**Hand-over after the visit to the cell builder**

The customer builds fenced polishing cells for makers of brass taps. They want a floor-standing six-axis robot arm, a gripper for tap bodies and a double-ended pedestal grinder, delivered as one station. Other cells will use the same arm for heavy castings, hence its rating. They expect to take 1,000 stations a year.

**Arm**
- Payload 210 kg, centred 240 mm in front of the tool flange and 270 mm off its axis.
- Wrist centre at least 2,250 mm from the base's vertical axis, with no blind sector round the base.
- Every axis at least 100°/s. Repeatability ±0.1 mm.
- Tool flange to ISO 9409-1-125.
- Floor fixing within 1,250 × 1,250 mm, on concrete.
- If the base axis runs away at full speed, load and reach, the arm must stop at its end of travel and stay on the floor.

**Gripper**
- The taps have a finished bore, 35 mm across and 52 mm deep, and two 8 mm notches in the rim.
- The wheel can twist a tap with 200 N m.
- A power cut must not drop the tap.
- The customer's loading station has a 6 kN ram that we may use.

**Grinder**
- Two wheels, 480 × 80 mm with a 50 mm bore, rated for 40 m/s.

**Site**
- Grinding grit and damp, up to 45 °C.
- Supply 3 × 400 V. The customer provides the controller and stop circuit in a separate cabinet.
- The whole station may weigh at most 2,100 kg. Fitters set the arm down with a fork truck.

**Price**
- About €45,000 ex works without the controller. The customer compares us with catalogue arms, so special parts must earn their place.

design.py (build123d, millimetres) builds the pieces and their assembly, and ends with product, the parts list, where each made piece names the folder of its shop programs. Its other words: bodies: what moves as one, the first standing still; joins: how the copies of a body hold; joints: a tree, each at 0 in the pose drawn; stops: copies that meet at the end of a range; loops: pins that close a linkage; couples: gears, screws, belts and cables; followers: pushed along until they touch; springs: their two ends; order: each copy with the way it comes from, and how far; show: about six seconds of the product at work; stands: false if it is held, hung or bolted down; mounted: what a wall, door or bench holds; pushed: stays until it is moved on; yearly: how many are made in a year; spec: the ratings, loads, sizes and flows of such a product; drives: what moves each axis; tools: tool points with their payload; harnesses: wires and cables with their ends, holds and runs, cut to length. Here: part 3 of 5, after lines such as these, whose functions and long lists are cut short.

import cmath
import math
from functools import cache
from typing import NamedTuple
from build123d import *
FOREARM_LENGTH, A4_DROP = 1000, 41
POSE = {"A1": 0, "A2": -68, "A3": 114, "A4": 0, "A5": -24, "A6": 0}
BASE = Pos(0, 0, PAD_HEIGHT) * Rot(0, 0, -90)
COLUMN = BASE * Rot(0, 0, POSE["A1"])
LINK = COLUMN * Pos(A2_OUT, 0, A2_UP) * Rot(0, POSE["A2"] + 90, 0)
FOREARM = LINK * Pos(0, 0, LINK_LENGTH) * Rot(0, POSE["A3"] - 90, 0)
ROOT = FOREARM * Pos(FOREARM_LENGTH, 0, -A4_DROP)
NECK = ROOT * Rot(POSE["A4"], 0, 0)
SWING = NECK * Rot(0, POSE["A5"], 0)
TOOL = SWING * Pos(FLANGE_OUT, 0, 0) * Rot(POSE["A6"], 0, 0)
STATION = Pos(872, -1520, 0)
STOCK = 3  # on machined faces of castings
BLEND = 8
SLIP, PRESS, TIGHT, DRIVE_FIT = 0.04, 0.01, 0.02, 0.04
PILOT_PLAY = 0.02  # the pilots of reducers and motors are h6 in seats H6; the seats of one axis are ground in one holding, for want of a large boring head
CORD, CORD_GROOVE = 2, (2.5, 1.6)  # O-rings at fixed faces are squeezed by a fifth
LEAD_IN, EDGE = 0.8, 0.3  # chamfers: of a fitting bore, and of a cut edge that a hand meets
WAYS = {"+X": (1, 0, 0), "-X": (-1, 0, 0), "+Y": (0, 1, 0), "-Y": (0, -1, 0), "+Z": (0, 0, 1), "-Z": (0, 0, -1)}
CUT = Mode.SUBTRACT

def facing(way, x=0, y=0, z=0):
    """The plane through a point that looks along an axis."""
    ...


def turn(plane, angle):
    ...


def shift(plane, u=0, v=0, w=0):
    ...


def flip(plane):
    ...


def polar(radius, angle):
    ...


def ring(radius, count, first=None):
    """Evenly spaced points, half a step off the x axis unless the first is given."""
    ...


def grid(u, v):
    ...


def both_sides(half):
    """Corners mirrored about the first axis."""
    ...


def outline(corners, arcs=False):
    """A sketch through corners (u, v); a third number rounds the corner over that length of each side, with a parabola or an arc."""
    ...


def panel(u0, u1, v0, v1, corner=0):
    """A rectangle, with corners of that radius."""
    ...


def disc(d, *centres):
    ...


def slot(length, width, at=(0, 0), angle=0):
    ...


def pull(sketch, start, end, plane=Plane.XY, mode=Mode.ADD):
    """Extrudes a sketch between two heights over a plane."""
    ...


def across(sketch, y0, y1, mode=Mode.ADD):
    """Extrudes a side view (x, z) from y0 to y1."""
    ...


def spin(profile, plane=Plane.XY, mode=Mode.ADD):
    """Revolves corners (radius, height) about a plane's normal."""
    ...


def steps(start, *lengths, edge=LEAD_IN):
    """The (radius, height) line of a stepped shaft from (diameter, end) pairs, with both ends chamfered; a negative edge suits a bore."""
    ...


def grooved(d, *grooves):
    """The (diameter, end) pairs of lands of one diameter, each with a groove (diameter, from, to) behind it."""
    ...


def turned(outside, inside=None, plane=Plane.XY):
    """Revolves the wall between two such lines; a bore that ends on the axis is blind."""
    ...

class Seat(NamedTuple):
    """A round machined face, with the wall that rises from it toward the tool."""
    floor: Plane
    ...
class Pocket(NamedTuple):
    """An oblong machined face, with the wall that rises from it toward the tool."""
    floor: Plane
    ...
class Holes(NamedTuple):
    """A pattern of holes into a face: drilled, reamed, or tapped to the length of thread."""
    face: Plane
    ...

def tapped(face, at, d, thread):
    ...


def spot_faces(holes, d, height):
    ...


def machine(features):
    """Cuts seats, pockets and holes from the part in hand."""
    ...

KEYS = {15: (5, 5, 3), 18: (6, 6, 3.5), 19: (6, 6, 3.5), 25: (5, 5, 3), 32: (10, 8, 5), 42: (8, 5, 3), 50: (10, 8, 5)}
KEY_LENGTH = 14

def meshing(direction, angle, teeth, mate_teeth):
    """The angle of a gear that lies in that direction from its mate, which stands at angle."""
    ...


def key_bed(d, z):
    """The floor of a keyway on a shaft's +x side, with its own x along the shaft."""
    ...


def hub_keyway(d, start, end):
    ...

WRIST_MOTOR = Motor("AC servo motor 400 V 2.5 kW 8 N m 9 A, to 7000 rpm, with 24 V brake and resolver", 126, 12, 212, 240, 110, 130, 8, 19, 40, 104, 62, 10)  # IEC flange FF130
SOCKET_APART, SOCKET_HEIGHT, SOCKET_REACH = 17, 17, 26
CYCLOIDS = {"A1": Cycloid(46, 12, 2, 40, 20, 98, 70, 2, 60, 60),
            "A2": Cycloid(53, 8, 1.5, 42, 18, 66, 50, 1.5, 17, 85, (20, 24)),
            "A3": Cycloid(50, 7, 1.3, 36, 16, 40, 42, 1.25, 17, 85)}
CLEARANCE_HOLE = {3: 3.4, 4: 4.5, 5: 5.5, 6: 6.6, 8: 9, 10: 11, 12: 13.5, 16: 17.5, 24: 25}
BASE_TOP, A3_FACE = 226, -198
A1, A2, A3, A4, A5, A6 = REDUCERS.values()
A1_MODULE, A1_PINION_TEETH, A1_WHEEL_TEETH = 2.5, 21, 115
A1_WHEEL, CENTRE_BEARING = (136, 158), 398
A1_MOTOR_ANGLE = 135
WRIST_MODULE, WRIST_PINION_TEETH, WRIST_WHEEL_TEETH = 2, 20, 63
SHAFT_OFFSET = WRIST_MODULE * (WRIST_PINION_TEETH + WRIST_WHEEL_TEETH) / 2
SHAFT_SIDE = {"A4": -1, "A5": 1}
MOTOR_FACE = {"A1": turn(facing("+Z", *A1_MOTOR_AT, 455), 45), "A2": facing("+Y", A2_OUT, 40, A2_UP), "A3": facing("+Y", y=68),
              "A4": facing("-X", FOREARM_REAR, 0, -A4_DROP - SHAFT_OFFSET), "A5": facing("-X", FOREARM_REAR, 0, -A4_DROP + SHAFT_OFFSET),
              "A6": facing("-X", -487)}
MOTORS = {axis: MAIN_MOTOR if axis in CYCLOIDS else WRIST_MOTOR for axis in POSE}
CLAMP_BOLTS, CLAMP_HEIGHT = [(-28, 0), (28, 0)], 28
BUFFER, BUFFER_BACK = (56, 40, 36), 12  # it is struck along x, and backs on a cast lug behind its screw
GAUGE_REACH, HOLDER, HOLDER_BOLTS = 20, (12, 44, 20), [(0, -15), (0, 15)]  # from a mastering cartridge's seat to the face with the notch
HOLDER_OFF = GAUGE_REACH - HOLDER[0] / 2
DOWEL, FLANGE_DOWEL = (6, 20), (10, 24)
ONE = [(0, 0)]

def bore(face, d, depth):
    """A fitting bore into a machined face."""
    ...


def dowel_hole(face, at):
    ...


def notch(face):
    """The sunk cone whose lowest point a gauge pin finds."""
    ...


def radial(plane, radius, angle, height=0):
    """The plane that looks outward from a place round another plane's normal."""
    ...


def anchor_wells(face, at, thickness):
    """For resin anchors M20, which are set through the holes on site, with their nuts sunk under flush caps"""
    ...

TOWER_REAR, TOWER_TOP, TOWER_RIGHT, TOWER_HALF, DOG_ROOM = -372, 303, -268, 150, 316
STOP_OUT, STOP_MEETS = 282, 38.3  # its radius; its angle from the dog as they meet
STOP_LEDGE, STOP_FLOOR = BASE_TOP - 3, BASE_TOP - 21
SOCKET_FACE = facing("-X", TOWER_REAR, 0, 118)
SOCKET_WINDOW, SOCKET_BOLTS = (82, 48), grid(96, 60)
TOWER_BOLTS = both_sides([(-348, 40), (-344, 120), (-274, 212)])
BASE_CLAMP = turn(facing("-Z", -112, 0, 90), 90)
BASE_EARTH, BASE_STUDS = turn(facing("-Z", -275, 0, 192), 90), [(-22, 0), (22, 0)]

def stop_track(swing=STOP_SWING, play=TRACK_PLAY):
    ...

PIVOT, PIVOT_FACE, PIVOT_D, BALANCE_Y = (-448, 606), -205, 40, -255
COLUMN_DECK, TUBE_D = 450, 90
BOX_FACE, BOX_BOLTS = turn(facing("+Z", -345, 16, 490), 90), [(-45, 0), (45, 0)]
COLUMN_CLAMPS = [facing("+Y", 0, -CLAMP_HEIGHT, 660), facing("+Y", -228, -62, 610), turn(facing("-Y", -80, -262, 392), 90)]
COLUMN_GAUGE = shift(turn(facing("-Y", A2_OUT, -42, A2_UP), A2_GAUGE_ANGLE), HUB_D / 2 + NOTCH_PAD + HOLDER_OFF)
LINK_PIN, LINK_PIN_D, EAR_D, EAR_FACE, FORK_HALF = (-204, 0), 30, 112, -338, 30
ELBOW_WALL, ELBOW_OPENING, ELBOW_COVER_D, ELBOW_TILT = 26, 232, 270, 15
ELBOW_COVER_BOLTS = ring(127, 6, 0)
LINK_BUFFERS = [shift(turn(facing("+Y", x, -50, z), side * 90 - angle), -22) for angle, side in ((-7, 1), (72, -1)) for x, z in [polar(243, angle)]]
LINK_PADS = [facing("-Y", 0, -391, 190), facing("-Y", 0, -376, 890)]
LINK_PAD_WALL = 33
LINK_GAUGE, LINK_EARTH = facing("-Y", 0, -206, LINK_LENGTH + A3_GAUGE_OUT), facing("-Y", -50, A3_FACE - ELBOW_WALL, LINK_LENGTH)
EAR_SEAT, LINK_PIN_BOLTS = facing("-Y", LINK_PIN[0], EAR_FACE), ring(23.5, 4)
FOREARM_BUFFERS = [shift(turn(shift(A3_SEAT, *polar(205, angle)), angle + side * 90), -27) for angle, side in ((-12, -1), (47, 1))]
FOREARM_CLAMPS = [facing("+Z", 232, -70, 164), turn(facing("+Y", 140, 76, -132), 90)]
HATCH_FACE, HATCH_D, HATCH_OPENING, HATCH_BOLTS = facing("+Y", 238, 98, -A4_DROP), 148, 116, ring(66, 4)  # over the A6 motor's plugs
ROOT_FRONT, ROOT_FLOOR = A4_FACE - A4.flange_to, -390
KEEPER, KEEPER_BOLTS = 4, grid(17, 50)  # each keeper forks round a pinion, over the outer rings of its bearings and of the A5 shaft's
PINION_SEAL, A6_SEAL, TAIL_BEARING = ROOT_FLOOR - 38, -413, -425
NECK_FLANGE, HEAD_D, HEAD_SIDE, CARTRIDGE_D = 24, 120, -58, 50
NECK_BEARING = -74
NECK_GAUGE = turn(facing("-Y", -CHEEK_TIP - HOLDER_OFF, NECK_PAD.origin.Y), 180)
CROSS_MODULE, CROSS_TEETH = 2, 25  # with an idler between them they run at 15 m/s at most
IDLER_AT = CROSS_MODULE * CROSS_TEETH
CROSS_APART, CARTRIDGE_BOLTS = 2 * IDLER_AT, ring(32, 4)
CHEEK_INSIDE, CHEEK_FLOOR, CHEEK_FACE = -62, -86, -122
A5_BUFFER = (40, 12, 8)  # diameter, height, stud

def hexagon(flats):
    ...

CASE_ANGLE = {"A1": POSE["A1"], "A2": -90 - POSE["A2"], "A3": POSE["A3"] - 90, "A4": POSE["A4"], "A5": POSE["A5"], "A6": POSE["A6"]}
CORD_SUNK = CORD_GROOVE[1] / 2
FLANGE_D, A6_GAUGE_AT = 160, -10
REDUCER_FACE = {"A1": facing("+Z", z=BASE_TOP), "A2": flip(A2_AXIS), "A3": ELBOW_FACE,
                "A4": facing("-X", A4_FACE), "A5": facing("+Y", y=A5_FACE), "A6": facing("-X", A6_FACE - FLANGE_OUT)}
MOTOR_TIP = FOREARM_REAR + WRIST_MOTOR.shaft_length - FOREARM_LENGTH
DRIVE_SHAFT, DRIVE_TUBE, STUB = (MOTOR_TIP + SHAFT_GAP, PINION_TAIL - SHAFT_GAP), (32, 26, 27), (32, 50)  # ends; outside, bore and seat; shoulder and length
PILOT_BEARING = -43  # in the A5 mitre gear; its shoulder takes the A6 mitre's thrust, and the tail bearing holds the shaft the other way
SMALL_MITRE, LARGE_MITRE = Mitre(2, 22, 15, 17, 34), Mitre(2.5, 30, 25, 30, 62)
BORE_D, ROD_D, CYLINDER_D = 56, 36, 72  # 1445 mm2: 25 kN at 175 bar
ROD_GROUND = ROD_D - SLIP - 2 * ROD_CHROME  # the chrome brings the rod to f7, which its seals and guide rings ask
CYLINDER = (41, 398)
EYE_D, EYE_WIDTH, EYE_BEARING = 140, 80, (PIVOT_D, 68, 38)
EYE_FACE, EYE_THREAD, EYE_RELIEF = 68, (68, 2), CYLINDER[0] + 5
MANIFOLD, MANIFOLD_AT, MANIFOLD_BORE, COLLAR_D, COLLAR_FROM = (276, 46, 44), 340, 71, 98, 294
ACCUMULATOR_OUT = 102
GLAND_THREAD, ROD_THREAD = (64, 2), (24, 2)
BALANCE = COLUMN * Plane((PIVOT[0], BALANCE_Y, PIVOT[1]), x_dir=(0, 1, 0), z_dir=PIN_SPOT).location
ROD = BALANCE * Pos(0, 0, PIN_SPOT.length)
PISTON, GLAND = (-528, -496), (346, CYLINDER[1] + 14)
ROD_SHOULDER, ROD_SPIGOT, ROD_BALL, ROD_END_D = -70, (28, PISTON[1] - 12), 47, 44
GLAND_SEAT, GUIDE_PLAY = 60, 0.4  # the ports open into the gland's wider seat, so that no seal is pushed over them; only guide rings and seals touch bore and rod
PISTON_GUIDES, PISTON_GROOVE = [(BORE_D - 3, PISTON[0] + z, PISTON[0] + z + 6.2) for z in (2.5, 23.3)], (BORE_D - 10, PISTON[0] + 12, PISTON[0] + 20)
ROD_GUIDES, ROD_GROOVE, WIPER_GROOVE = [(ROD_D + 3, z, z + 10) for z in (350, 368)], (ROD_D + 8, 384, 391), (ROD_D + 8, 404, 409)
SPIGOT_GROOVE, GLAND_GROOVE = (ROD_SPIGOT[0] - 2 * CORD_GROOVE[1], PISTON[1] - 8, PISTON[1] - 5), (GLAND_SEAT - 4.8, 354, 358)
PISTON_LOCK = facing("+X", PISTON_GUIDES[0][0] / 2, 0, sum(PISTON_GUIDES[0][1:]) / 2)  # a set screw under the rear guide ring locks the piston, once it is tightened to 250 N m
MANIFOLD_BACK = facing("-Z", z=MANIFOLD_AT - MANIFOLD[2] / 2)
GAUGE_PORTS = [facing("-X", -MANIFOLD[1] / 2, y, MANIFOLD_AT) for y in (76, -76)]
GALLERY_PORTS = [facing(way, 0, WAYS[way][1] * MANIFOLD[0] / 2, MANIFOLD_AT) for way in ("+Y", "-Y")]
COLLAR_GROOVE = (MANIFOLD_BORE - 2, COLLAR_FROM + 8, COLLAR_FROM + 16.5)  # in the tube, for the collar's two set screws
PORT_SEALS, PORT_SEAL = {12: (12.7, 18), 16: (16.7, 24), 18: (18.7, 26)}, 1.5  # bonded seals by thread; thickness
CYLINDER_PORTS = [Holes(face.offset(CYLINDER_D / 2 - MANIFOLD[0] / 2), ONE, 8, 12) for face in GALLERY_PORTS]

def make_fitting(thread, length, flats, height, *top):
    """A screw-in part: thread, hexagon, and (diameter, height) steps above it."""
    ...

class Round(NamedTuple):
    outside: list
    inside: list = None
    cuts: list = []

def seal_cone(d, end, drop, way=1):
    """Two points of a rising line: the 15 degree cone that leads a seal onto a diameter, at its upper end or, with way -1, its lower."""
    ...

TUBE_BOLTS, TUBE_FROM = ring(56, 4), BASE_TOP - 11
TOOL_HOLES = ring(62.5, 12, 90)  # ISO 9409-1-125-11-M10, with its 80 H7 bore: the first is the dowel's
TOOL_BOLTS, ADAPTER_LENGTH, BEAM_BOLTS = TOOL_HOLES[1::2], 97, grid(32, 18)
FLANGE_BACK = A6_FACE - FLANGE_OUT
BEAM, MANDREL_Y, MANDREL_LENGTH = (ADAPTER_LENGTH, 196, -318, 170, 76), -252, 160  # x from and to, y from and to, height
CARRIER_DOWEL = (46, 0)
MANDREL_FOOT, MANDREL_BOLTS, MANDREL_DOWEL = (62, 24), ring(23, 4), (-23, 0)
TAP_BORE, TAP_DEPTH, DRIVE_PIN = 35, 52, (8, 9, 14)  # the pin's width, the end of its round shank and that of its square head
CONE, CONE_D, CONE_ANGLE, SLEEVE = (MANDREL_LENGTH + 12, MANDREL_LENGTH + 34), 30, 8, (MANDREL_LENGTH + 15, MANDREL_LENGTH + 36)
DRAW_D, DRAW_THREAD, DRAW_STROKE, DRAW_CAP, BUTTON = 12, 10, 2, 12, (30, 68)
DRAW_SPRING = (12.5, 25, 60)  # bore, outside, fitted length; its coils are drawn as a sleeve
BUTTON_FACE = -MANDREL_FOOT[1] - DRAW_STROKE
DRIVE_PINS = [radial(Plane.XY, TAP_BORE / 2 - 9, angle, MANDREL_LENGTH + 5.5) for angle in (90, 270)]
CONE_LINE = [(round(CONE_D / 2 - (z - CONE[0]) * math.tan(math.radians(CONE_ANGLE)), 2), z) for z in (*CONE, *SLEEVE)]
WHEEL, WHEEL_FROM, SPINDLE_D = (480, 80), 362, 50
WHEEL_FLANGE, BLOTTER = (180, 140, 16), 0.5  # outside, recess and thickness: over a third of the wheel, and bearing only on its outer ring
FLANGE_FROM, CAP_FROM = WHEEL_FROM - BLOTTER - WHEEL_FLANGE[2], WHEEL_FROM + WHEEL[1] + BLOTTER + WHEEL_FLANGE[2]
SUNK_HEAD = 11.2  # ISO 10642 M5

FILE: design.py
CARTRIDGE_BORE = steps(34, (32 - PRESS / 2, 43), (27, 80), (32 - PRESS / 2, 89), edge=-0.5)
TUBE_LAND = MANIFOLD_BORE - SLIP
TUBE_ENDS = (DRIVE_SHAFT[0] + STUB[0], DRIVE_SHAFT[1] - STUB[0])
ROUNDS = {
    "Cable tube": Round([*steps(TUBE_FROM, (126, TUBE_FROM + 6), (98 - SLIP, BASE_TOP))[:-2], *seal_cone(98 - SLIP, BASE_TOP + 27, 2), (TUBE_D / 2, BASE_TOP + 27),
                         *seal_cone(TUBE_D, COLUMN_DECK - 4, 1.8)], steps(TUBE_FROM, (80, COLUMN_DECK - 4), edge=-2),
                        [Holes(facing("-Z", z=TUBE_FROM), TUBE_BOLTS, 6.6, 7)]),
    # The A5 trunnion is pressed in by its collar, which stands out round the gear, and is tight only between its bearings
    "Bearing cartridge": Round(steps(34, (CARTRIDGE_D - 0.4, 44), (CARTRIDGE_D + PRESS, 86), (62, 89)), CARTRIDGE_BORE),
    "Flanged cartridge": Round(steps(34, (CARTRIDGE_D - TIGHT, 86), (76, 89)), CARTRIDGE_BORE, [Holes(Plane.XY.offset(89), CARTRIDGE_BOLTS, 5.5, 4)]),
    "Drive shaft": Round(steps(TUBE_ENDS[0], (DRIVE_TUBE[0], TUBE_ENDS[1])),
                         steps(TUBE_ENDS[0], (DRIVE_TUBE[2], TUBE_ENDS[0] + 20), (DRIVE_TUBE[1], TUBE_ENDS[1] - 20), (DRIVE_TUBE[2], TUBE_ENDS[1]), edge=-0.5)),
    "A5 cover": Round([(117, 0), (118, 1), (118, 9), (112, 16), (84, 22)], [(92, 0), (92, 4), (82, 14), (0, 14)],
                      [Holes(facing("+Z", z=7), A5.case_bolts, 9, 8), *spot_faces(Holes(facing("+Z", z=7), A5.case_bolts, 9, 0), 15, 14)]),
    "Tool flange": Round(steps(FLANGE_BACK, (FLANGE_D - 6, FLANGE_BACK + 3), (FLANGE_D, 0)), steps(FLANGE_BACK, (A6.pilot, 0), edge=-0.5),
                         [Holes(Plane.XY, TOOL_HOLES[1:], 10, 26, 21), Holes(Plane.XY, TOOL_HOLES[:1], 10, 21, reamed=True), Holes(Plane.XY, [CARRIER_DOWEL], DOWEL[0], 21, reamed=True),
                          Holes(Plane.XY, A6.carrier_bolts, 9, 19), *spot_faces(Holes(Plane.XY.offset(-9), A6.carrier_bolts, 9, 0), 15, 10),
                          notch(facing("+X", FLANGE_D / 2, 0, A6_GAUGE_AT))]),
    # Cones of 15 degrees lead the seals into the gland's seat and the bore, onto the outside, and over the waist in which the ports lie
    "Cylinder tube": Round([*steps(CYLINDER[0], (EYE_THREAD[0], EYE_FACE - 2), (EYE_THREAD[0] - 3, EYE_FACE + 2), (CYLINDER_D, COLLAR_FROM - 1),
                                   *grooved(TUBE_LAND, COLLAR_GROOVE), (TUBE_LAND, MANIFOLD_AT), edge=1.5)[:-2],
                            *seal_cone(TUBE_LAND, MANIFOLD_AT - 5, 1.5), *seal_cone(TUBE_LAND, MANIFOLD_AT + 5, 1.5, -1), *seal_cone(TUBE_LAND, CYLINDER[1], 1)],
                           [(BORE_D / 2, CYLINDER[0]), (BORE_D / 2, 328), (GLAND_SEAT / 2, 335.5), (GLAND_SEAT / 2, 364.5), (GLAND_SEAT / 2 + 0.9, 368),
                            *steps(368, (GLAND_THREAD[0] + 1, 374), (GLAND_THREAD[0], CYLINDER[1]), edge=0)], CYLINDER_PORTS),
    "Gland": Round(steps(GLAND[0], *grooved(GLAND_SEAT - 0.06, GLAND_GROOVE), (GLAND_SEAT - 0.06, 374), (GLAND_THREAD[0], 393), (GLAND_SEAT, CYLINDER[1]), (CYLINDER_D, GLAND[1])),
                   steps(GLAND[0], *grooved(ROD_D + GUIDE_PLAY, *ROD_GUIDES, ROD_GROOVE, WIPER_GROOVE), (ROD_D + 3, GLAND[1]), edge=-0.5), [Holes(facing("+Z", z=GLAND[1]), ring(29, 2), 6, 6)]),
    "Piston": Round(steps(PISTON[0], *grooved(BORE_D - GUIDE_PLAY, PISTON_GUIDES[0], PISTON_GROOVE, PISTON_GUIDES[1]), (BORE_D - GUIDE_PLAY, PISTON[1])),
                    [*steps(PISTON[0], (ROD_THREAD[0], ROD_SPIGOT[1]), (ROD_SPIGOT[0], PISTON[1] - 2.5), edge=0), (ROD_SPIGOT[0] / 2 + 0.7, PISTON[1])],
                    [Holes(facing("-Z", z=PISTON[0]), ring(19, 2), 6, 7), tapped(PISTON_LOCK, ONE, 5, 17)]),
    "Piston rod": Round([*steps(PISTON[0] + 1, (ROD_THREAD[0], ROD_SPIGOT[1] - 4), (20.5, ROD_SPIGOT[1] + 1), *grooved(ROD_SPIGOT[0] - SLIP, SPIGOT_GROOVE), (ROD_SPIGOT[0] - SLIP, PISTON[1]),
                                (ROD_GROUND, ROD_SHOULDER))[:-3], *seal_cone(ROD_GROUND, PISTON[1], 1.25, -1), *seal_cone(ROD_GROUND, ROD_SHOULDER, 1.25),
                         *steps(PISTON[1], (ROD_GROUND, ROD_SHOULDER), (20.5, ROD_SHOULDER + 5), (ROD_THREAD[0], ROD_SHOULDER + 30))[3:]],
                        cuts=[Pocket(radial(Plane.XY, 16, angle, ROD_SHOULDER - 20), 50, 22, 3) for angle in (0, 180)]),  # flats for a 32 mm spanner
    "Pivot pin": Round(steps(-EYE_BEARING[2] / 2, (PIVOT_D + PRESS, EYE_BEARING[2] / 2), (50, PIVOT_FACE - BALANCE_Y), (PIVOT_D + DRIVE_FIT, PIVOT_FACE - BALANCE_Y + 68)),
                       cuts=[tapped(facing("-Z", z=-EYE_BEARING[2] / 2), ONE, 12, 22)]),
    "Pivot washer": Round(steps(-EYE_BEARING[2] / 2 - 8, (52, -EYE_BEARING[2] / 2)), steps(-EYE_BEARING[2] / 2 - 8, (13, -EYE_BEARING[2] / 2), edge=0)),
    "Link pin": Round(steps(-144, (LINK_PIN_D - TIGHT, -46), (LINK_PIN_D + PRESS, 0), (60, 6)), cuts=[tapped(facing("+Z", z=6), ONE, 12, 20), Holes(facing("+Z", z=6), LINK_PIN_BOLTS, 6.6, 7)]),
    "Gripper adapter": Round(steps(-6, (A6.pilot - SLIP, 0), (148, ADAPTER_LENGTH), (40 - SLIP, ADAPTER_LENGTH + 5)),
                             cuts=[Holes(Plane.XY.offset(25), TOOL_BOLTS, 11, 26), *spot_faces(Holes(Plane.XY.offset(25), TOOL_BOLTS, 11, 0), 18, ADAPTER_LENGTH - 24),
                                   tapped(Plane.XY.offset(ADAPTER_LENGTH), BEAM_BOLTS, 10, 24), Holes(flip(Plane.XY), [(0, -62.5)], 10, 14, reamed=True)]),
    "Mandrel": Round([*steps(-MANDREL_FOOT[1], (MANDREL_FOOT[0] - SLIP, 0), (54, 100), (44, MANDREL_LENGTH), (TAP_BORE - SLIP, CONE[0])), *CONE_LINE[:2]],
                     [*steps(-MANDREL_FOOT[1], (DRAW_SPRING[1] + 1, BUTTON_FACE + DRAW_SPRING[2]), (DRAW_D + 0.5, CONE[1] - 0.75), edge=0), (DRAW_D / 2 + 1, CONE[1])],
                     [tapped(facing("-Z", z=-MANDREL_FOOT[1]), MANDREL_BOLTS, 8, 16), dowel_hole(facing("-Z", z=-MANDREL_FOOT[1]), MANDREL_DOWEL),
                      *(Holes(face.offset(9), ONE, DRIVE_PIN[0], 13, reamed=True) for face in DRIVE_PINS)]),
    "Drawbar": Round(steps(BUTTON_FACE - 24, (DRAW_THREAD, BUTTON_FACE - 3), (7.7, BUTTON_FACE), (DRAW_D, SLEEVE[1]), (7.7, SLEEVE[1] + 3), (DRAW_THREAD, SLEEVE[1] + DRAW_CAP))),
    "Drawbar cap": Round(steps(SLEEVE[1], (TAP_BORE - 2, SLEEVE[1] + DRAW_CAP), edge=1.5),
                         cuts=[tapped(facing("+Z", z=SLEEVE[1] + DRAW_CAP), ONE, DRAW_THREAD, DRAW_CAP + 3), Holes(facing("+Z", z=SLEEVE[1] + DRAW_CAP), ring(11, 2), 4, 4)]),
    "Release button": Round(steps(BUTTON_FACE - BUTTON[1], (BUTTON[0], BUTTON_FACE)),
                            cuts=[tapped(facing("+Z", z=BUTTON_FACE), ONE, DRAW_THREAD, 26), Holes(facing("-Z", z=BUTTON_FACE - BUTTON[1]), ring(11, 2), 4, 4)]),
    "Wheel flange": Round([(WHEEL_FLANGE[0] / 2 - 1, 0), (WHEEL_FLANGE[0] / 2, 1), (WHEEL_FLANGE[0] / 2, 8), (60, WHEEL_FLANGE[2])],
                          steps(0, (WHEEL_FLANGE[1], 1.5), (SPINDLE_D, WHEEL_FLANGE[2]), edge=-0.5)),
    "Spindle nut": Round(steps(CAP_FROM, (120, CAP_FROM + 58), edge=3), [(18, CAP_FROM), (18, CAP_FROM + 40), (17, CAP_FROM + 40), (17, CAP_FROM + 50), (0, CAP_FROM + 50)],
                         [Holes(facing("+Z", z=CAP_FROM + 58), ring(42, 2), 8, 10)])}
ROUNDS["Left-hand spindle nut"] = ROUNDS["Spindle nut"]  # the wheel's drag tightens each nut


def make_round(name):
    piece = ROUNDS[name]
    with BuildPart() as part:
        turned(piece.outside, piece.inside)
        if piece.cuts:
            machine(piece.cuts)
    return part.part


def make_wheel_flange():
    with BuildPart() as flange:
        add(make_round("Wheel flange"))
        hub_keyway(SPINDLE_D, 0, WHEEL_FLANGE[2])
    return flange.part


# ---------------------------------------------------------------- gripper beam and workpiece
BEAM_FRONT, BEAM_BACK = facing("+X", BEAM[1]), facing("-X", BEAM[0])
BEAM_OUTLINE = panel(*BEAM[2:4], -BEAM[4] / 2, BEAM[4] / 2, 6)
BEAM_POCKET, BEAM_POCKET_DEPTH = panel(-212, 130, 10 - BEAM[4] / 2, BEAM[4] / 2 - 10, 14), 73
MANDREL_FACE, MANDREL_SCREWS = shift(BEAM_FRONT, MANDREL_Y), shift(BEAM_BACK, MANDREL_Y, 0, -19)
BEAM_CUTS = [Holes(BEAM_BACK, BEAM_BOLTS, 11, 28), bore(BEAM_BACK, 40, 6), Seat(MANDREL_SCREWS, MANDREL_FOOT[0], 20), Seat(MANDREL_SCREWS.offset(-57), BUTTON[0] + 0.5, 58),
             Holes(MANDREL_SCREWS, MANDREL_BOLTS, 9, 57), bore(MANDREL_FACE, *MANDREL_FOOT), dowel_hole(MANDREL_FACE.offset(-MANDREL_FOOT[1]), MANDREL_DOWEL)]


def make_gripper_beam():
    with BuildPart() as beam:
        pull(BEAM_OUTLINE, *BEAM[:2], Plane.YZ)
        pull(BEAM_POCKET, -BEAM_POCKET_DEPTH, 0, BEAM_FRONT, CUT)
        machine(BEAM_CUTS)
    return beam.part


def make_expanding_sleeve():
    """Slit from each end in turn."""
    start, end = SLEEVE
    with BuildPart() as sleeve:
        turned(steps(start, (TAP_BORE, end), edge=0.5), CONE_LINE[2:])
        for k in range(6):
            pull(Rot(0, 0, 60 * k) * panel(0, TAP_BORE, -0.5, 0.5), start + 3 * (k % 2), end - 3 * (1 - k % 2), mode=CUT)
    return sleeve.part


def make_drive_pin():
    """Its square head bears flat on the side of a notch."""
    d, shank, end = DRIVE_PIN
    with BuildPart() as pin:
        turned(steps(0, (d + TIGHT, shank), edge=EDGE))
        pull(panel(-d / 2, d / 2, -d / 2, d / 2), shank, end)
    return pin.part


def make_tap_body():
    """The workpiece, with its cartridge bore, rim and notches already machined."""
    with BuildPart() as tap:
        spin([(0, -70), (14, -70), (20, -30, 14), (31, -16, 10), (31, 40, 14), (24, 70, 14), (34, 110, 20), (30, 165), (36, 168), (36, 176), (0, 176)], facing("+X", z=33))
        turned(steps(0, (46, 30)))
        turned(steps(0, (30, 50), (40, 60)), plane=facing("-Y", 70, 0, 33))
        spin([(0, -52), (13, -52, 6), (17, 0, 20), (13, 46, 6), (0, 46)], facing("+Z", -72, -12, 36))
        pull(disc(TAP_BORE), 0, TAP_DEPTH, mode=CUT)
        across(panel(-(DRIVE_PIN[0] + SLIP) / 2, (DRIVE_PIN[0] + SLIP) / 2, -1, 11), -26, 26, CUT)
    return tap.part


# ---------------------------------------------------------------- A1 stop, buffers, clamps, covers
# At full speed, reach and load the arm and its drive bring 8.5 kJ to the A1 stop. A crash buffer takes it up at 125 kN, which is the 35 kN m that the floor fixing is sized for,
# and is then replaced; the drive's peak torque (43 kN) leaves it whole. The buffers of A2 and A3 hold their drives' peak torques, with 56 and 51 kN.
DOG_HEIGHT, DOG_NOSE = 263, (48, 80)  # the nose's diameter and width
DOG_TOP, DOG_PLATE, DOG_GRIP, DOG_SPAN = BASE_TOP + A1.flange_from, 25, 22, 25
DOG_BOLTS = [A1.case_bolts[k] for k in (-1, 0, 1)]  # the dog lies under the ring, on three of the case's screws
DOG_SIDES = [facing(way, STOP_OUT, WAYS[way][1] * DOG_NOSE[1] / 2, DOG_HEIGHT) for way in ("+Y", "-Y")]
DOG_FRONT = facing("+X", STOP_OUT + 21.5, 0, DOG_HEIGHT)
DOG_HOLES = Holes(facing("-Z", z=DOG_TOP - DOG_GRIP), DOG_BOLTS, 17.5, DOG_GRIP + 1)
DOG_CUTS = [Pocket(turn(facing("+Z", 219, 0, DOG_TOP), 90), 240, 56, STOCK + 1), *spot_faces(DOG_HOLES, 25, 5), DOG_HOLES, Pocket(DOG_FRONT, DOG_NOSE[1] + 24, 30, STOCK + 1),
            *(Seat(face, DOG_NOSE[0] + 24, 8) for face in DOG_SIDES)]
TOWER_PLATE = 15
STOP_BLOCK, STOP_TOP = (50, STOP_LEDGE + 4, TOWER_TOP - 1), TOWER_TOP + TOWER_PLATE - 0.5  # width, from and to; the upper tongue's end
CRASH_BUFFER, BUFFER_SPLAY, BUFFER_FOOT = (48, 110, 12), 22, (277, 74)  # diameter, length, stud; each lies along a tangent at that angle: its radius, and how far before it the buffer starts
STOP_SIDES = [Plane(Rot(0, 0, 180 + side * BUFFER_SPLAY) * facing(way, BUFFER_FOOT[0], -side * BUFFER_FOOT[1], DOG_HEIGHT).location) for side, way in ((1, "+Y"), (-1, "-Y"))]
STOP_CUTS = [tapped(face, ONE, CRASH_BUFFER[2], 12) for face in STOP_SIDES]
A1_GAUGE_ANGLE = 217
BASE_GAUGE = shift(turn(facing("+Z", z=TOWER_TOP + TOWER_PLATE), A1_GAUGE_ANGLE), A1.flange / 2 + HOLDER_OFF)


def make_trailing_stop():
    """The dog drags it along its greased track, so that A1 turns more than once round."""
    width, start, end = STOP_BLOCK
    with BuildPart() as block:
        pull(Pos(-STOP_OUT, 0) * panel(-width / 2, width / 2, -width, width), start, end)
        for face in STOP_SIDES:
            split(bisect_by=face, keep=Keep.BOTTOM)
        pull(stop_track(0, 0), STOP_FLOOR, STOP_TOP)
        machine(STOP_CUTS)
    return block.part


def make_crash_buffer():
    """A steel tube with two beads, at which it starts to fold, between a foot and a faced cap."""
    d, length, stud = CRASH_BUFFER
    wall = [(d / 2 - dent, z + step) for z in (length / 3, 2 * length / 3) for dent, step in ((0, -6), (1.5, 0), (0, 6))]
    with BuildPart() as buffer:
        turned([(stud / 2, -10), (stud / 2, 0), (d / 2, 0), *wall, (d / 2, length - 4), (d / 4, length - 1), (4, length)],
               [(2, -10), (2, 4), (d / 2 - 3, 4), *((r - 3, z) for r, z in wall), (d / 2 - 3, length - 7), (2, length - 7), (2, length)])
    return buffer.part


def tower_outline():
    with BuildSketch() as sketch:
        add(outline(both_sides([(TOWER_REAR, TOWER_HALF), (-292, 240), (-150, 280)])))
        Circle(A1.flange / 2 + 5, mode=CUT)
        fillet(sketch.vertices(), 8)
        add(stop_track(), mode=CUT)
    return sketch.face()


def dog_outline():
    with BuildSketch() as sketch:
        Circle(A1.flange / 2)
        add(outline(both_sides([(0, 0), polar(STOP_OUT, DOG_SPAN)])), mode=Mode.INTERSECT)
        add(panel(220, STOP_OUT, -DOG_NOSE[1] / 2 - 2, DOG_NOSE[1] / 2 + 2))
        Circle(A1.body / 2 + 1.5, mode=CUT)
        fillet(sketch.vertices().filter_by_position(Axis.X, 0, A1.flange / 2), 10)
    return sketch.face()


@cache
def dog_body():
    radius, half = DOG_NOSE[0] / 2, DOG_NOSE[1] / 2 + STOCK
    with BuildPart() as body:
        for end in (DOG_TOP + STOCK, DOG_TOP - DOG_PLATE):
            extrude(facing("+Z" if end > DOG_HEIGHT else "-Z", z=DOG_HEIGHT).location * dog_outline(), abs(end - DOG_HEIGHT), taper=1.5)
        spin(both_sides([(0, half + 1), (radius, half, 3)]), facing("+Y", STOP_OUT, 0, DOG_HEIGHT))
    return body.part


def make_stop_dog():
    with BuildPart() as dog:
        add(dog_body())
        machine(DOG_CUTS)
    return dog.part


def make_buffer():
    length, width, height = BUFFER
    with BuildPart() as block:
        pull(panel(-BUFFER_BACK, length - BUFFER_BACK, -width / 2, width / 2, 5), 0, height)
        spin([(0, 0), *steps(0, (9, height - 10), (14, height), edge=0), (0, height)], mode=CUT)
    return block.part


def make_round_buffer():
    d, height, stud = A5_BUFFER
    with BuildPart() as buffer:
        turned(steps(-10, (stud, 0), (d, height)))
    return buffer.part


CONDUIT_D = 38.5


def make_conduit_clamp(hole, inside=CONDUIT_D):
    """The conduit runs along y."""
    with BuildPart() as clamp:
        pull(panel(-36, 36, -13, 13, 5), 0, 12)
        across(disc(CONDUIT_D + 7, (0, CLAMP_HEIGHT)), -13, 13)
        across(disc(inside, (0, CLAMP_HEIGHT)), -13, 13, CUT)
        pull(disc(hole, *CLAMP_BOLTS), 0, 12, mode=CUT)
    return clamp.part


class Flat(NamedTuple):
    """A piece cut from sheet: its outline, its holes as (diameter, centres), and the break of its edges if it is too large to tumble."""
    thickness: float
    shape: Sketch
    holes: list
    edge: float = 0


BOX, BOX_WALL, BOX_FLOOR, BOX_GRIP = (170, 122, 62), 7, 12, 8  # the resolver converter's box
BOX_OUTLINE = panel(-BOX[0] / 2, BOX[0] / 2, -BOX[1] / 2, BOX[1] / 2, 8)
LID_BOLTS, BOARD_BOLTS, BOARD, BOARD_LIFT = grid(77, 53), grid(60, 39), (132, 90, 1.6), 6
BOARD_PLUGS = {"A1": (45, -20), "A2": (45, 20), "A3": (15, 20), "A4": (-15, 20), "A5": (-15, -20), "A6": (15, -20), "data": (-45, 20)}
BOX_HOLES = Holes(facing("+Z", z=BOX_GRIP), BOX_BOLTS, 6.6, BOX_GRIP + 1)
BOX_CUTS = [tapped(facing("+Z", z=BOX[2]), LID_BOLTS, 4, 10), tapped(facing("+Z", z=BOX_FLOOR), BOARD_BOLTS, 3, 7), *spot_faces(BOX_HOLES, 12, BOX_FLOOR - BOX_GRIP + 1), BOX_HOLES]
POWER_SOCKET, DATA_SOCKET, EARTH_STUD = (-22, 0), (60, 18), (60, -26)
POWER_SOCKET_BOLTS = grid(51.5, 16)
A6_SOCKETS = [(-20, -24), (-20, 24)]  # y and z; the A6 motor is ordered with its sockets on the end cap, where they look straight at the hatch
A6_CAP = MOTOR_FACE["A6"].origin.X - WRIST_MOTOR.length
HATCH_GLANDS = [(FOREARM_LENGTH + A6_CAP - SOCKET_HEIGHT - HATCH_FACE.origin.X, z) for _, z in A6_SOCKETS]
LID_GLAND, HATCH_GLAND = (20, 24), (32, 36)  # thread and flats; the plugs pass the holes, and the glands' halves then close round the cables
GUARD_D, GUARD_FROM, GUARD_TO, GUARD_SHEET, SPIDER_SHEET = 524, 330, 466, 6, 15
# Half a burst wheel leaves the guard's fixing 0.9 kJ; its six M16 screws, on three ductile arms, shear at 580 kN after 3.5 kJ
GUARD_SCREW, GUARD_LUG, GUARD_SPOKE = 16, 30, 48
GUARD_ARMS = [Pos(GUARD_SPOKE / 2, 0) * Rot(0, 0, -90), Location(), Pos(GUARD_SPOKE / 2, 0) * Rot(0, 0, 90)]
GUARD_BOLTS = [tuple((arm * Pos(out, 0)).position)[:2] for arm in GUARD_ARMS for out in (186, 228)]
HALF = panel(0, 300, -300, 300)

FLATS = {"Tower plate": Flat(TOWER_PLATE, tower_outline(), [(17.5, TOWER_BOLTS), (5, [tuple(shift(BASE_GAUGE, *at).origin)[:2] for at in HOLDER_BOLTS])], EDGE),
         "Socket plate": Flat(3, panel(-106, 106, -70, 70, 8) - Pos(*POWER_SOCKET) * panel(-41, 41, -18, 18, 3), [(6.6, [*SOCKET_BOLTS, EARTH_STUD]), (20.2, [DATA_SOCKET]),
                               (4.5, [(u + POWER_SOCKET[0], v) for u, v in POWER_SOCKET_BOLTS])]),
         "Elbow cover": Flat(5, disc(ELBOW_COVER_D) - slot(170, 70, (0, -28), 90), [(5.5, ELBOW_COVER_BOLTS)]),
         "Hatch cover": Flat(3, disc(HATCH_D), [(5.5, HATCH_BOLTS), (HATCH_GLAND[0] + 0.2, HATCH_GLANDS)]),
         "Converter lid": Flat(3, BOX_OUTLINE, [(4.5, LID_BOLTS), (LID_GLAND[0] + 0.2, list(BOARD_PLUGS.values()))]),
         "Guard cheek": Flat(GUARD_SHEET, (disc(GUARD_D - 2 * GUARD_SHEET) & HALF) - disc(130), [], EDGE),
         "Guard spider": Flat(SPIDER_SHEET, (disc(GUARD_D - 2 * GUARD_SHEET) & HALF) - disc(150)
                              - ((disc(440) - disc(250)) & (panel(GUARD_SPOKE, 300, -300, 300) - panel(0, 300, -GUARD_SPOKE / 2, GUARD_SPOKE / 2))), [(GUARD_SCREW, GUARD_BOLTS)], EDGE)}


def make_flat(name):
    flat = FLATS[name]
    with BuildPart() as part:
        pull(flat.shape, 0, flat.thickness)
        if flat.edge:
            chamfer(part.edges().filter_by(Plane.XY), flat.edge)
        for d, centres in flat.holes:
            pull(disc(d, *centres), 0, flat.thickness, mode=CUT)
    return part.part


def keeper_outline():
    with BuildSketch() as sketch:
        add(panel(-26, 26, 8, 61, 4) + panel(-13, 13, 50, 70) + (disc(45, (0, SHAFT_OFFSET)) & panel(-30, 30, 0, SHAFT_OFFSET)))
        add([disc(40), disc(35, (0, SHAFT_OFFSET))], mode=CUT)
    return sketch.face()


def make_bearing_keeper():
    with BuildPart() as keeper:
        pull(keeper_outline(), 0, KEEPER)
        with Locations(*((u, v, KEEPER) for u, v in KEEPER_BOLTS[:2])):
            CounterSinkHole(CLEARANCE_HOLE[5] / 2, SUNK_HEAD / 2, counter_sink_angle=90)
    return keeper.part


def box_pocket():
    with BuildSketch() as pocket:
        Rectangle(BOX[0] - 2 * BOX_WALL, BOX[1] - 2 * BOX_WALL)
        chamfer(pocket.vertices(), 13)
        fillet(pocket.vertices(), 10)
    return pocket.face()


def round_pocket(distance):
    return box_pocket().outer_wire().offset_2d(distance, Kind.ARC)


def make_lid_seal():
    path = Pos(0, 0, BOX[2] - CORD_SUNK) * round_pocket(BOX_WALL / 2)
    with BuildPart() as seal:
        with BuildSketch(Plane(path @ 0, z_dir=path % 0)):
            Circle(CORD / 2)
        sweep(path=path)
    return seal.part


def make_converter_box():
    outer, inner = (Face(round_pocket((BOX_WALL + side * CORD_GROOVE[0]) / 2)) for side in (1, -1))
    with BuildPart() as box:
        pull(BOX_OUTLINE, 0, BOX[2])
        pull(box_pocket(), BOX_FLOOR, BOX[2], mode=CUT)
        pull(outer - inner, BOX[2] - CORD_GROOVE[1], BOX[2], mode=CUT)
        machine(BOX_CUTS)
    return box.part


def plug_nets(name):
    """The pins of a Micro-Fit socket on the board; each pair lies across the two rows. The data plug has ten, and fits no resolver's socket."""
    if name == "data":
        return ["+24V", None, "TX+", None, "RX+", "GND", None, "TX-", None, "RX-"]
    return ["EXC+", f"SIN_{name}+", f"COS_{name}+", f"TEMP_{name}", "EXC-", f"SIN_{name}-", f"COS_{name}-", "GND"]


def make_converter_board():
    with BuildPart() as board:
        pull(panel(-BOARD[0] / 2, BOARD[0] / 2, -BOARD[1] / 2, BOARD[1] / 2), 0, BOARD[2])
        pull(disc(3.2, *BOARD_BOLTS), 0, BOARD[2], mode=CUT)
    return board.part


def make_board_spacer():
    with BuildPart() as spacer:
        add(make_fitting(3, 6, 5.5, BOARD_LIFT))
        pull(disc(3), 1, BOARD_LIFT, mode=CUT)
    return spacer.part


def make_power_socket():
    """Heavy-duty bulkhead housing, size 16 B, with its insert; the plate lies from z = 0 to 3."""
    with BuildPart() as socket:
        pull(panel(-57, 57, -23, 23, 4) - disc(4.5, *POWER_SOCKET_BOLTS), 3, 8)
        pull(panel(-46, 46, -21, 21, 5), 8, 32)
        pull(panel(-40.8, 40.8, -17.8, 17.8, 3), -14, 3)
        pull(panel(-40, 40, -17, 17, 3), 14, 32, mode=CUT)
    return socket.part


def make_bulkhead(thread, flats, length, hole):
    """A gland or round socket, on a 3 mm plate that lies from z = 0 up; a negative hole is blind."""
    with BuildPart() as part:
        turned(steps(-7, (thread, 4), (flats - 1, length)))
        pull(hexagon(flats), 3, 8)
        pull(disc(abs(hole)), -7 if hole > 0 else 10, length, mode=CUT)
    return part.part


def make_nut(d, flats, height):
    with BuildPart() as nut:
        pull(hexagon(flats) - disc(d), 0, height)
    return nut.part


@cache
def make_cap_screw(d, length):
    head = {3: 5.5, 4: 7, 5: 8.5, 6: 10, 8: 13, 10: 16, 12: 18, 16: 24, 20: 30}[d]
    with BuildPart() as screw:
        turned(steps(-length, (d, 0), (head, d), edge=min(0.6, d / 10)))
        pull(hexagon(0.8 * d), 0.45 * d, d, mode=CUT)
    return screw.part


def make_keeper_screw():
    with BuildPart() as screw:
        turned([(2, -16), (2.5, -15.5), (2.5, 2.5 - SUNK_HEAD / 2), (SUNK_HEAD / 2, 0)])
        pull(hexagon(3), -2.3, 0, mode=CUT)
    return screw.part


def make_set_screw(length, d=5):
    with BuildPart() as screw:
        turned([(d / 2 - 0.6, -length), (d / 2, 0.6 - length), (d / 2, 0)])
        pull(hexagon(d / 2), -3, 0, mode=CUT)
    return screw.part


def make_diamond_pin(d, length):
    """It clocks a piece that a spigot centres. Its free half bears on two narrow lands, and gives 0.06 each way along x, which points at the spigot"""
    head, land, slope = d - PILOT_PLAY, d / 6, math.tan(math.radians(30))
    tip = (math.sqrt(head ** 2 - land ** 2) + land / slope) / 2
    side = tip * slope
    with BuildPart() as pin:
        turned(steps(0, (d + TIGHT, length / 2), (head, length), edge=0.6))
        pull(disc(2 * d) - outline([(side, 0), (0, tip), (-side, 0), (0, -tip)]), length / 2, length, mode=CUT)
    return pin.part


def make_pinion_nut():
    with BuildPart() as nut:
        turned([(16, 0), (16, 4.5), (13, 6)], steps(0, (20, 6), edge=0))
        with PolarLocations(16, 4):
            Box(4, 4, 14, mode=CUT)
    return nut.part


def make_circlip(inside, outside, thickness):
    """Without its lugs"""
    with BuildPart() as clip:
        pull(disc(outside) - disc(inside) - panel(0, outside, -inside / 10, inside / 10), 0, thickness)
    return clip.part


def make_shaft_seal(shaft, outside, width):
    """Drawn free, with its lip inside the shaft and its jacket over the bore; solid, without its spring"""
    heel, rim, lip = shaft / 2 + 0.5, outside / 2 + 0.1, shaft / 2 - 0.06 * (outside - shaft)
    with BuildPart() as seal:
        spin([(heel, 0), (rim, 0), (rim, width), (heel, width), (lip, width / 2)])
    return seal.part


def make_o_ring(inside, cord):
    with BuildPart() as seal:
        Torus((inside + cord) / 2, cord / 2)
    return seal.part


# ---------------------------------------------------------------- grinder
PLINTH, PLINTH_WALL = (1800, 760, 130), 14
PEDESTAL_FOOT, PEDESTAL = (564, 390, 24), (450, 286, 490)
SPINDLE_UP, GRINDER_D, GRINDER_LENGTH = 668, 336, 520
PEDESTAL_BOLTS, GRINDER_BOLTS, PEDESTAL_DECK = grid(256, 168), grid(160, 80), 30
PLINTH_TOP, PEDESTAL_TOP = facing("+Z", z=PLINTH[2]), facing("+Z", z=PEDESTAL[2])
PEDESTAL_HOLES = Holes(PLINTH_TOP.offset(PEDESTAL_FOOT[2] - 2), PEDESTAL_BOLTS, 17.5, PEDESTAL_FOOT[2] + 2)
PLINTH_DECK, PLINTH_ANCHORS, ANCHOR_BOSS = PLINTH_TOP.offset(-2), grid(600, 290), 44
PLINTH_CUTS = [Seat(PLINTH_TOP, 720, STOCK + 1), tapped(PLINTH_TOP, PEDESTAL_BOLTS, 16, 26), *anchor_wells(PLINTH_DECK, PLINTH_ANCHORS, PLINTH[2] - 22)]
GRINDER_SOCKET, LEAD_HOLE = facing("+X", 226, 0, 300), (60, 0)
PEDESTAL_CUTS = [Seat(flip(PLINTH_TOP), 720, STOCK + 1), Seat(PEDESTAL_TOP, 540, STOCK + 1), Holes(PEDESTAL_TOP, GRINDER_BOLTS, 17.5, PEDESTAL_DECK + 4),
                 *spot_faces(PEDESTAL_HOLES, 30, 4), PEDESTAL_HOLES, Holes(PEDESTAL_TOP, [LEAD_HOLE], 25, PEDESTAL_DECK + 4),
                 Seat(GRINDER_SOCKET, 36, 5), Holes(GRINDER_SOCKET, ONE, 20, 18, 16, pitch=1.5)]
SPINDLE_ENDS = [Plane((0, 0, SPINDLE_UP), x_dir=(0, -1, 0), z_dir=WAYS[way]) for way in ("-X", "+X")]


@cache
def plinth_body():
    length, width, height = PLINTH
    with BuildPart() as body:
        extrude(slot(length, width), height - 2, taper=2)
        fillet(body.edges().group_by(Axis.Z)[-1], 6)
        extrude(Pos(0, 0, height - 4) * panel(-284, 284, -198, 198, 14), 4 + STOCK, taper=5)
    return body.part


def plinth_room():
    """The ribbed underside"""
    length, width, height = PLINTH
    with BuildPart() as room:
        extrude(Pos(0, 0, -30) * slot(length - 2 * PLINTH_WALL, width - 2 * PLINTH_WALL), height + 28 - PLINTH_WALL, taper=2)
        fillet(room.edges().group_by(Axis.Z)[-1], 6)
        for x, _ in (*PLINTH_ANCHORS[:2], *PEDESTAL_BOLTS[:2]):
            across(outline([(x - 4, 20), (x + 4, 20), (x + 7, height), (x - 7, height)]), -width / 2, width / 2, CUT)
        for at in PEDESTAL_BOLTS:
            spin([(0, -44), (17, -44), (20, 0), (0, 0)], shift(PLINTH_TOP, *at), CUT)
        for at in PLINTH_ANCHORS:
            spin([(0, 22 - PLINTH[2]), (19, 22 - PLINTH[2]), (22, -ANCHOR_BOSS), (33, 8 - ANCHOR_BOSS), (35, 0), (0, 0)], shift(PLINTH_DECK, *at), CUT)
    return room.part


def make_plinth():
    with BuildPart() as plinth:
        add(plinth_body())
        add(plinth_room(), mode=CUT)
        machine(PLINTH_CUTS)
    return plinth.part


@cache
def pedestal_body():
    (length, width, top), (foot_length, foot_width, foot), bottom = PEDESTAL, PEDESTAL_FOOT, PLINTH[2] - STOCK
    with BuildPart() as body:
        extrude(Pos(0, 0, bottom) * panel(-foot_length / 2, foot_length / 2, -foot_width / 2, foot_width / 2, 30), foot + STOCK, taper=2)
        extrude(Pos(0, 0, bottom) * panel(-length / 2 - 7, length / 2 + 7, -width / 2 - 7, width / 2 + 7, 34), top + STOCK - bottom, taper=1.2)
        fillet(body.edges(Select.NEW), BLEND)
    return body.part


def pedestal_room():
    """Open at the bottom"""
    (length, width, top), bottom = PEDESTAL, PLINTH[2] - 30
    with BuildPart() as room:
        extrude(Pos(0, 0, bottom) * panel(7 - length / 2, length / 2 - 7, 7 - width / 2, width / 2 - 7, 24), top - PEDESTAL_DECK - bottom, taper=1.5)
        fillet(room.edges().group_by(Axis.Z)[-1], 8)
    return room.part


def make_pedestal():
    with BuildPart() as pedestal:
        add(pedestal_body())
        add(pedestal_room(), mode=CUT)
        machine(PEDESTAL_CUTS)
    return pedestal.part


def make_grinder_housing():
    half, end = GRINDER_LENGTH / 2, SPINDLE_ENDS[0]
    with BuildPart() as housing:
        turned(steps(-GUARD_FROM, (200, -half - 30), (270, -half), (GRINDER_D, half), (270, half + 30), (200, GUARD_FROM), edge=2), plane=end)
        pull(panel(-PEDESTAL[0] / 2, PEDESTAL[0] / 2, -PEDESTAL[1] / 2, PEDESTAL[1] / 2, 26), 0, 110, PEDESTAL_TOP)
        across(panel(-235, -165, 540, 600, 8), -186, -120)
        spin([(0, -GUARD_FROM), *steps(-GUARD_FROM, (62, -322), (130, -250), (210, 250), (130, 322), (62, GUARD_FROM), edge=0), (0, GUARD_FROM)], end, CUT)
        pull(disc(16, *GRINDER_BOLTS), 0, 32, PEDESTAL_TOP, CUT)
        for plane in SPINDLE_ENDS:
            for arm in GUARD_ARMS:
                pull(arm * panel(68, 250, -GUARD_SPOKE / 2, GUARD_SPOKE / 2, 16), GUARD_FROM - GUARD_LUG, GUARD_FROM, plane)
            pull(disc(CLEARANCE_HOLE[GUARD_SCREW], *GUARD_BOLTS), GUARD_FROM - GUARD_LUG, GUARD_FROM, plane, CUT)
    return housing.part


def make_grinder_spindle():
    with BuildPart() as spindle:
        for plane in SPINDLE_ENDS:
            turned(steps(-1, (128, 150), (72, 290.9), (60, FLANGE_FROM), (SPINDLE_D - SLIP, CAP_FROM - 2), (36, CAP_FROM + 36)), plane=plane)
            pull(slot(KEY_LENGTH, KEYS[SPINDLE_D][0]), 0, KEYS[SPINDLE_D][1], Plane(plane.location * key_bed(SPINDLE_D, FLANGE_FROM + 7.5).location))  # it drives the inner flange
    return spindle.part


def make_guard_rim():
    with BuildPart() as rim:
        pull((disc(GUARD_D) - disc(GUARD_D - 2 * GUARD_SHEET)) & HALF, GUARD_FROM, GUARD_TO)
        chamfer(rim.edges().filter_by(lambda edge: edge.length > 2 * GUARD_SHEET), EDGE)
    return rim.part


# ---------------------------------------------------------------- where each copy lies: its body and its place
FRAMES = {"frame": BASE, "column": COLUMN, "link": LINK, "forearm": FOREARM, "neck": NECK, "swing": SWING, "tool": TOOL, "cylinder": BALANCE, "rod": ROD}
CHAIN = dict(zip(POSE, zip(FRAMES, list(FRAMES)[1:])))
CARRIER_ON = {"A1": "frame", "A2": "column", "A3": "link", "A4": "neck", "A5": "neck", "A6": "tool"}
CASE_ON = {"A1": "column", "A2": "link", "A3": "forearm", "A4": "forearm", "A5": "swing", "A6": "swing"}
MOTOR_ON = {axis: "column" if axis in ("A1", "A2") else "forearm" for axis in POSE}
SHARES = {axis: f"{axis} rotor share" for axis in ("A5", "A6")}
ALONG_X = Plane.YZ.location


def on(body, plane=Plane.XY, frame=None):
    return body, (FRAMES[body] if frame is None else frame) * plane.location


def up(height):
    return Pos(0, 0, height)


def about(angle):
    return Rot(0, 0, angle)


def pattern(copy, points, height=0):
    body, place = copy
    return [(body, place * Pos(u, v, height)) for u, v in points]


def inverted(copies):
    return [(body, place * Rot(180, 0, 0)) for body, place in copies]


REDUCER_AT = {axis: FRAMES[CARRIER_ON[axis]] * face.location for axis, face in REDUCER_FACE.items()}
CASE_AT = {axis: (CASE_ON[axis], place * about(CASE_ANGLE[axis])) for axis, place in REDUCER_AT.items()}
MOTOR_AT = {axis: (ROOT if axis == "A6" else FRAMES[MOTOR_ON[axis]]) * face.location for axis, face in MOTOR_FACE.items()}
CRANK_AT = {axis: [REDUCER_AT[axis] * Pos(*at) for at in ring(stage.crank_radius, 3, 0)] for axis, stage in CYCLOIDS.items()}
SHAFT_ANGLE = {axis: meshing(90 * side, 0, WRIST_PINION_TEETH, WRIST_WHEEL_TEETH) for axis, side in SHAFT_SIDE.items()}
SHAFT_AT = {axis: ROOT * up(side * SHAFT_OFFSET) * ALONG_X * about(SHAFT_ANGLE[axis]) for axis, side in SHAFT_SIDE.items()}
ROTOR_ANGLE = {"A1": meshing(A1_MOTOR_ANGLE, 0, A1_PINION_TEETH, A1_WHEEL_TEETH) - 45, "A3": -CASE_ANGLE["A3"], **{axis: -angle for axis, angle in SHAFT_ANGLE.items()}}
ROTOR_AT = {axis: place * about(ROTOR_ANGLE.get(axis, 0)) for axis, place in MOTOR_AT.items()}
HALF_TOOTH = 180 / SMALL_MITRE.teeth
IDLER_ANGLE = meshing(0, HALF_TOOTH + POSE["A5"], CROSS_TEETH, CROSS_TEETH)
CROSS_ANGLE = [HALF_TOOTH + POSE["A5"], meshing(0, IDLER_ANGLE, CROSS_TEETH, CROSS_TEETH)]
IDLER_AXIS = SWING * facing("-Y", IDLER_AT).location
CROSS = [(f"cross shaft {k + 1}", SWING * facing("-Y", k * CROSS_APART).location * about(angle)) for k, angle in enumerate(CROSS_ANGLE)]
CARTRIDGES = [(body, place) for body, (_, place) in zip(("neck", "swing"), CROSS)]
INPUT_ANGLE = {"A4": 0, "A5": 180 / LARGE_MITRE.teeth, "A6": CROSS_ANGLE[1] - HALF_TOOTH}
WRIST_AXIS = ROOT * ALONG_X
SOCKET_WAY = {"A1": (0, 0), "A2": (-90, 90), "A3": (-90, -90), "A4": (0, 180), "A5": (0, 180)}  # side of the motor, swivel
SOCKET_AT = {axis: [MOTOR_AT[axis] * about(side) * Plane((MOTORS[axis].square / 2, 0, MOTORS[axis].body - 32), x_dir=(0, 0, 1), z_dir=(1, 0, 0)).location
                    * about(swivel) * Pos(0, v) for v in (-SOCKET_APART, SOCKET_APART)] for axis, (side, swivel) in SOCKET_WAY.items()}
SOCKET_AT["A6"] = [ROOT * facing("-X", A6_CAP, *at).location for at in A6_SOCKETS[::-1]]
PIVOT_AT = COLUMN * facing("+Y", PIVOT[0], BALANCE_Y, PIVOT[1]).location
STOP = ("trailing stop", BASE)
MANDREL_AT = TOOL * MANDREL_FACE.location
TAP = ("tap", MANDREL_AT * up(MANDREL_LENGTH))
ENDS = [STATION * plane.location for plane in SPINDLE_ENDS]
EARTH_POINTS = [on("frame", flip(shift(SOCKET_FACE, *EARTH_STUD))), on("link", LINK_EARTH), *pattern(on("frame", BASE_EARTH), BASE_STUDS)]
EARTH_NUT, EARTH_RING = 5.2, 1
HOLDERS = [on("frame", BASE_GAUGE), on("column", COLUMN_GAUGE), on("neck", NECK_GAUGE)]
STUBS = [(f"{axis} rotor", place * end) for axis, place in SHAFT_AT.items() for end in (up(DRIVE_SHAFT[0]), up(DRIVE_SHAFT[1]) * Rot(180, 0, 0))]
COUPLING_AT = {**{name: [(f"{axis} rotor", place * up(z)) for axis, place in SHAFT_AT.items()] for name, z in (("Coupling", MOTOR_TIP), ("Pinion coupling", DRIVE_SHAFT[1]))},
               "A6 coupling": [("A6 rotor", WRIST_AXIS * up(MOTOR_FACE["A6"].origin.X + WRIST_MOTOR.shaft_length))]}
PORTS = {12: [on("cylinder", face) for face in GAUGE_PORTS], 16: [on("cylinder", GALLERY_PORTS[0])], 18: pattern(on("cylinder", MANIFOLD_BACK), [(0, -ACCUMULATOR_OUT), (0, ACCUMULATOR_OUT)])}
FITTINGS = {thread: [(body, place * up(PORT_SEAL)) for body, place in ports] for thread, ports in PORTS.items()}
SPINDLE_NUTS = ["Spindle nut", "Left-hand spindle nut"]
CLAMPS = [on("frame", BASE_CLAMP), *(on("column", face) for face in COLUMN_CLAMPS), *(on("forearm", face) for face in FOREARM_CLAMPS)]
LINK_CLAMPS = [on("link", flip(face.offset(-LINK_PAD_WALL))) for face in LINK_PADS]
GLANDS = {"lid": pattern(on("column", BOX_FACE), BOARD_PLUGS.values(), BOX[2]), "hatch": pattern(on("forearm", HATCH_FACE), HATCH_GLANDS)}
BUFFERS = [*(on("link", face) for face in LINK_BUFFERS), *(on("forearm", face) for face in FOREARM_BUFFERS)]
# Clearance class C3; all but the counterbalance's and the A6 shaft's tail bearing, which are sealed, run open in the gear oil
BEARINGS = {"6002": (15, 32, 9), "7004 B": (20, 42, 12), "6005": (25, 47, 12), "6001": (12, 28, 8), "61910": (CARTRIDGE_D, 72, 12), "61822": (110, 140, 16), "SL045008": EYE_BEARING}
DEEP_GROOVE = ("6001", "6002", "6005")
# inner ring's body, outer ring's body, place
BEARING_AT = {"6002": [*((shaft, holder, place * up(z)) for (shaft, place), (holder, _) in zip(CROSS, CARTRIDGES) for z in (34, 80)),
                       ("A6 rotor", "A5 shaft", WRIST_AXIS * up(PILOT_BEARING)), ("A6 rotor", "forearm", WRIST_AXIS * up(TAIL_BEARING))],
              "7004 B": [(f"{axis} rotor", "forearm", place * up(ROOT_FLOOR - z)) for axis, place in SHAFT_AT.items() for z in (24, 12)],
              "6005": [("A5 shaft", "forearm", WRIST_AXIS * up(ROOT_FLOOR - 12)), ("A5 shaft", "neck", WRIST_AXIS * up(NECK_BEARING))],
              "6001": [("swing", "idler", IDLER_AXIS * up(z)) for z in (95, 105)],
              "61822": [("A1 input", "column", BASE * up(CENTRE_BEARING))],
              "61910": [("neck", "swing", CROSS[0][1] * up(-CHEEK_FLOOR - 12))],
              "SL045008": [("column", "cylinder", PIVOT_AT * up(-EYE_BEARING[2] / 2))]}
KEYED = [*((f"{axis} rotor", place, f"{axis} pinion") for axis, place in SHAFT_AT.items()), *((body, place, "stub") for body, place in STUBS),
         ("A5 shaft", WRIST_AXIS, "A5"), ("A6 rotor", WRIST_AXIS, "A6"), *((body, place, "cross") for body, place in CROSS)]
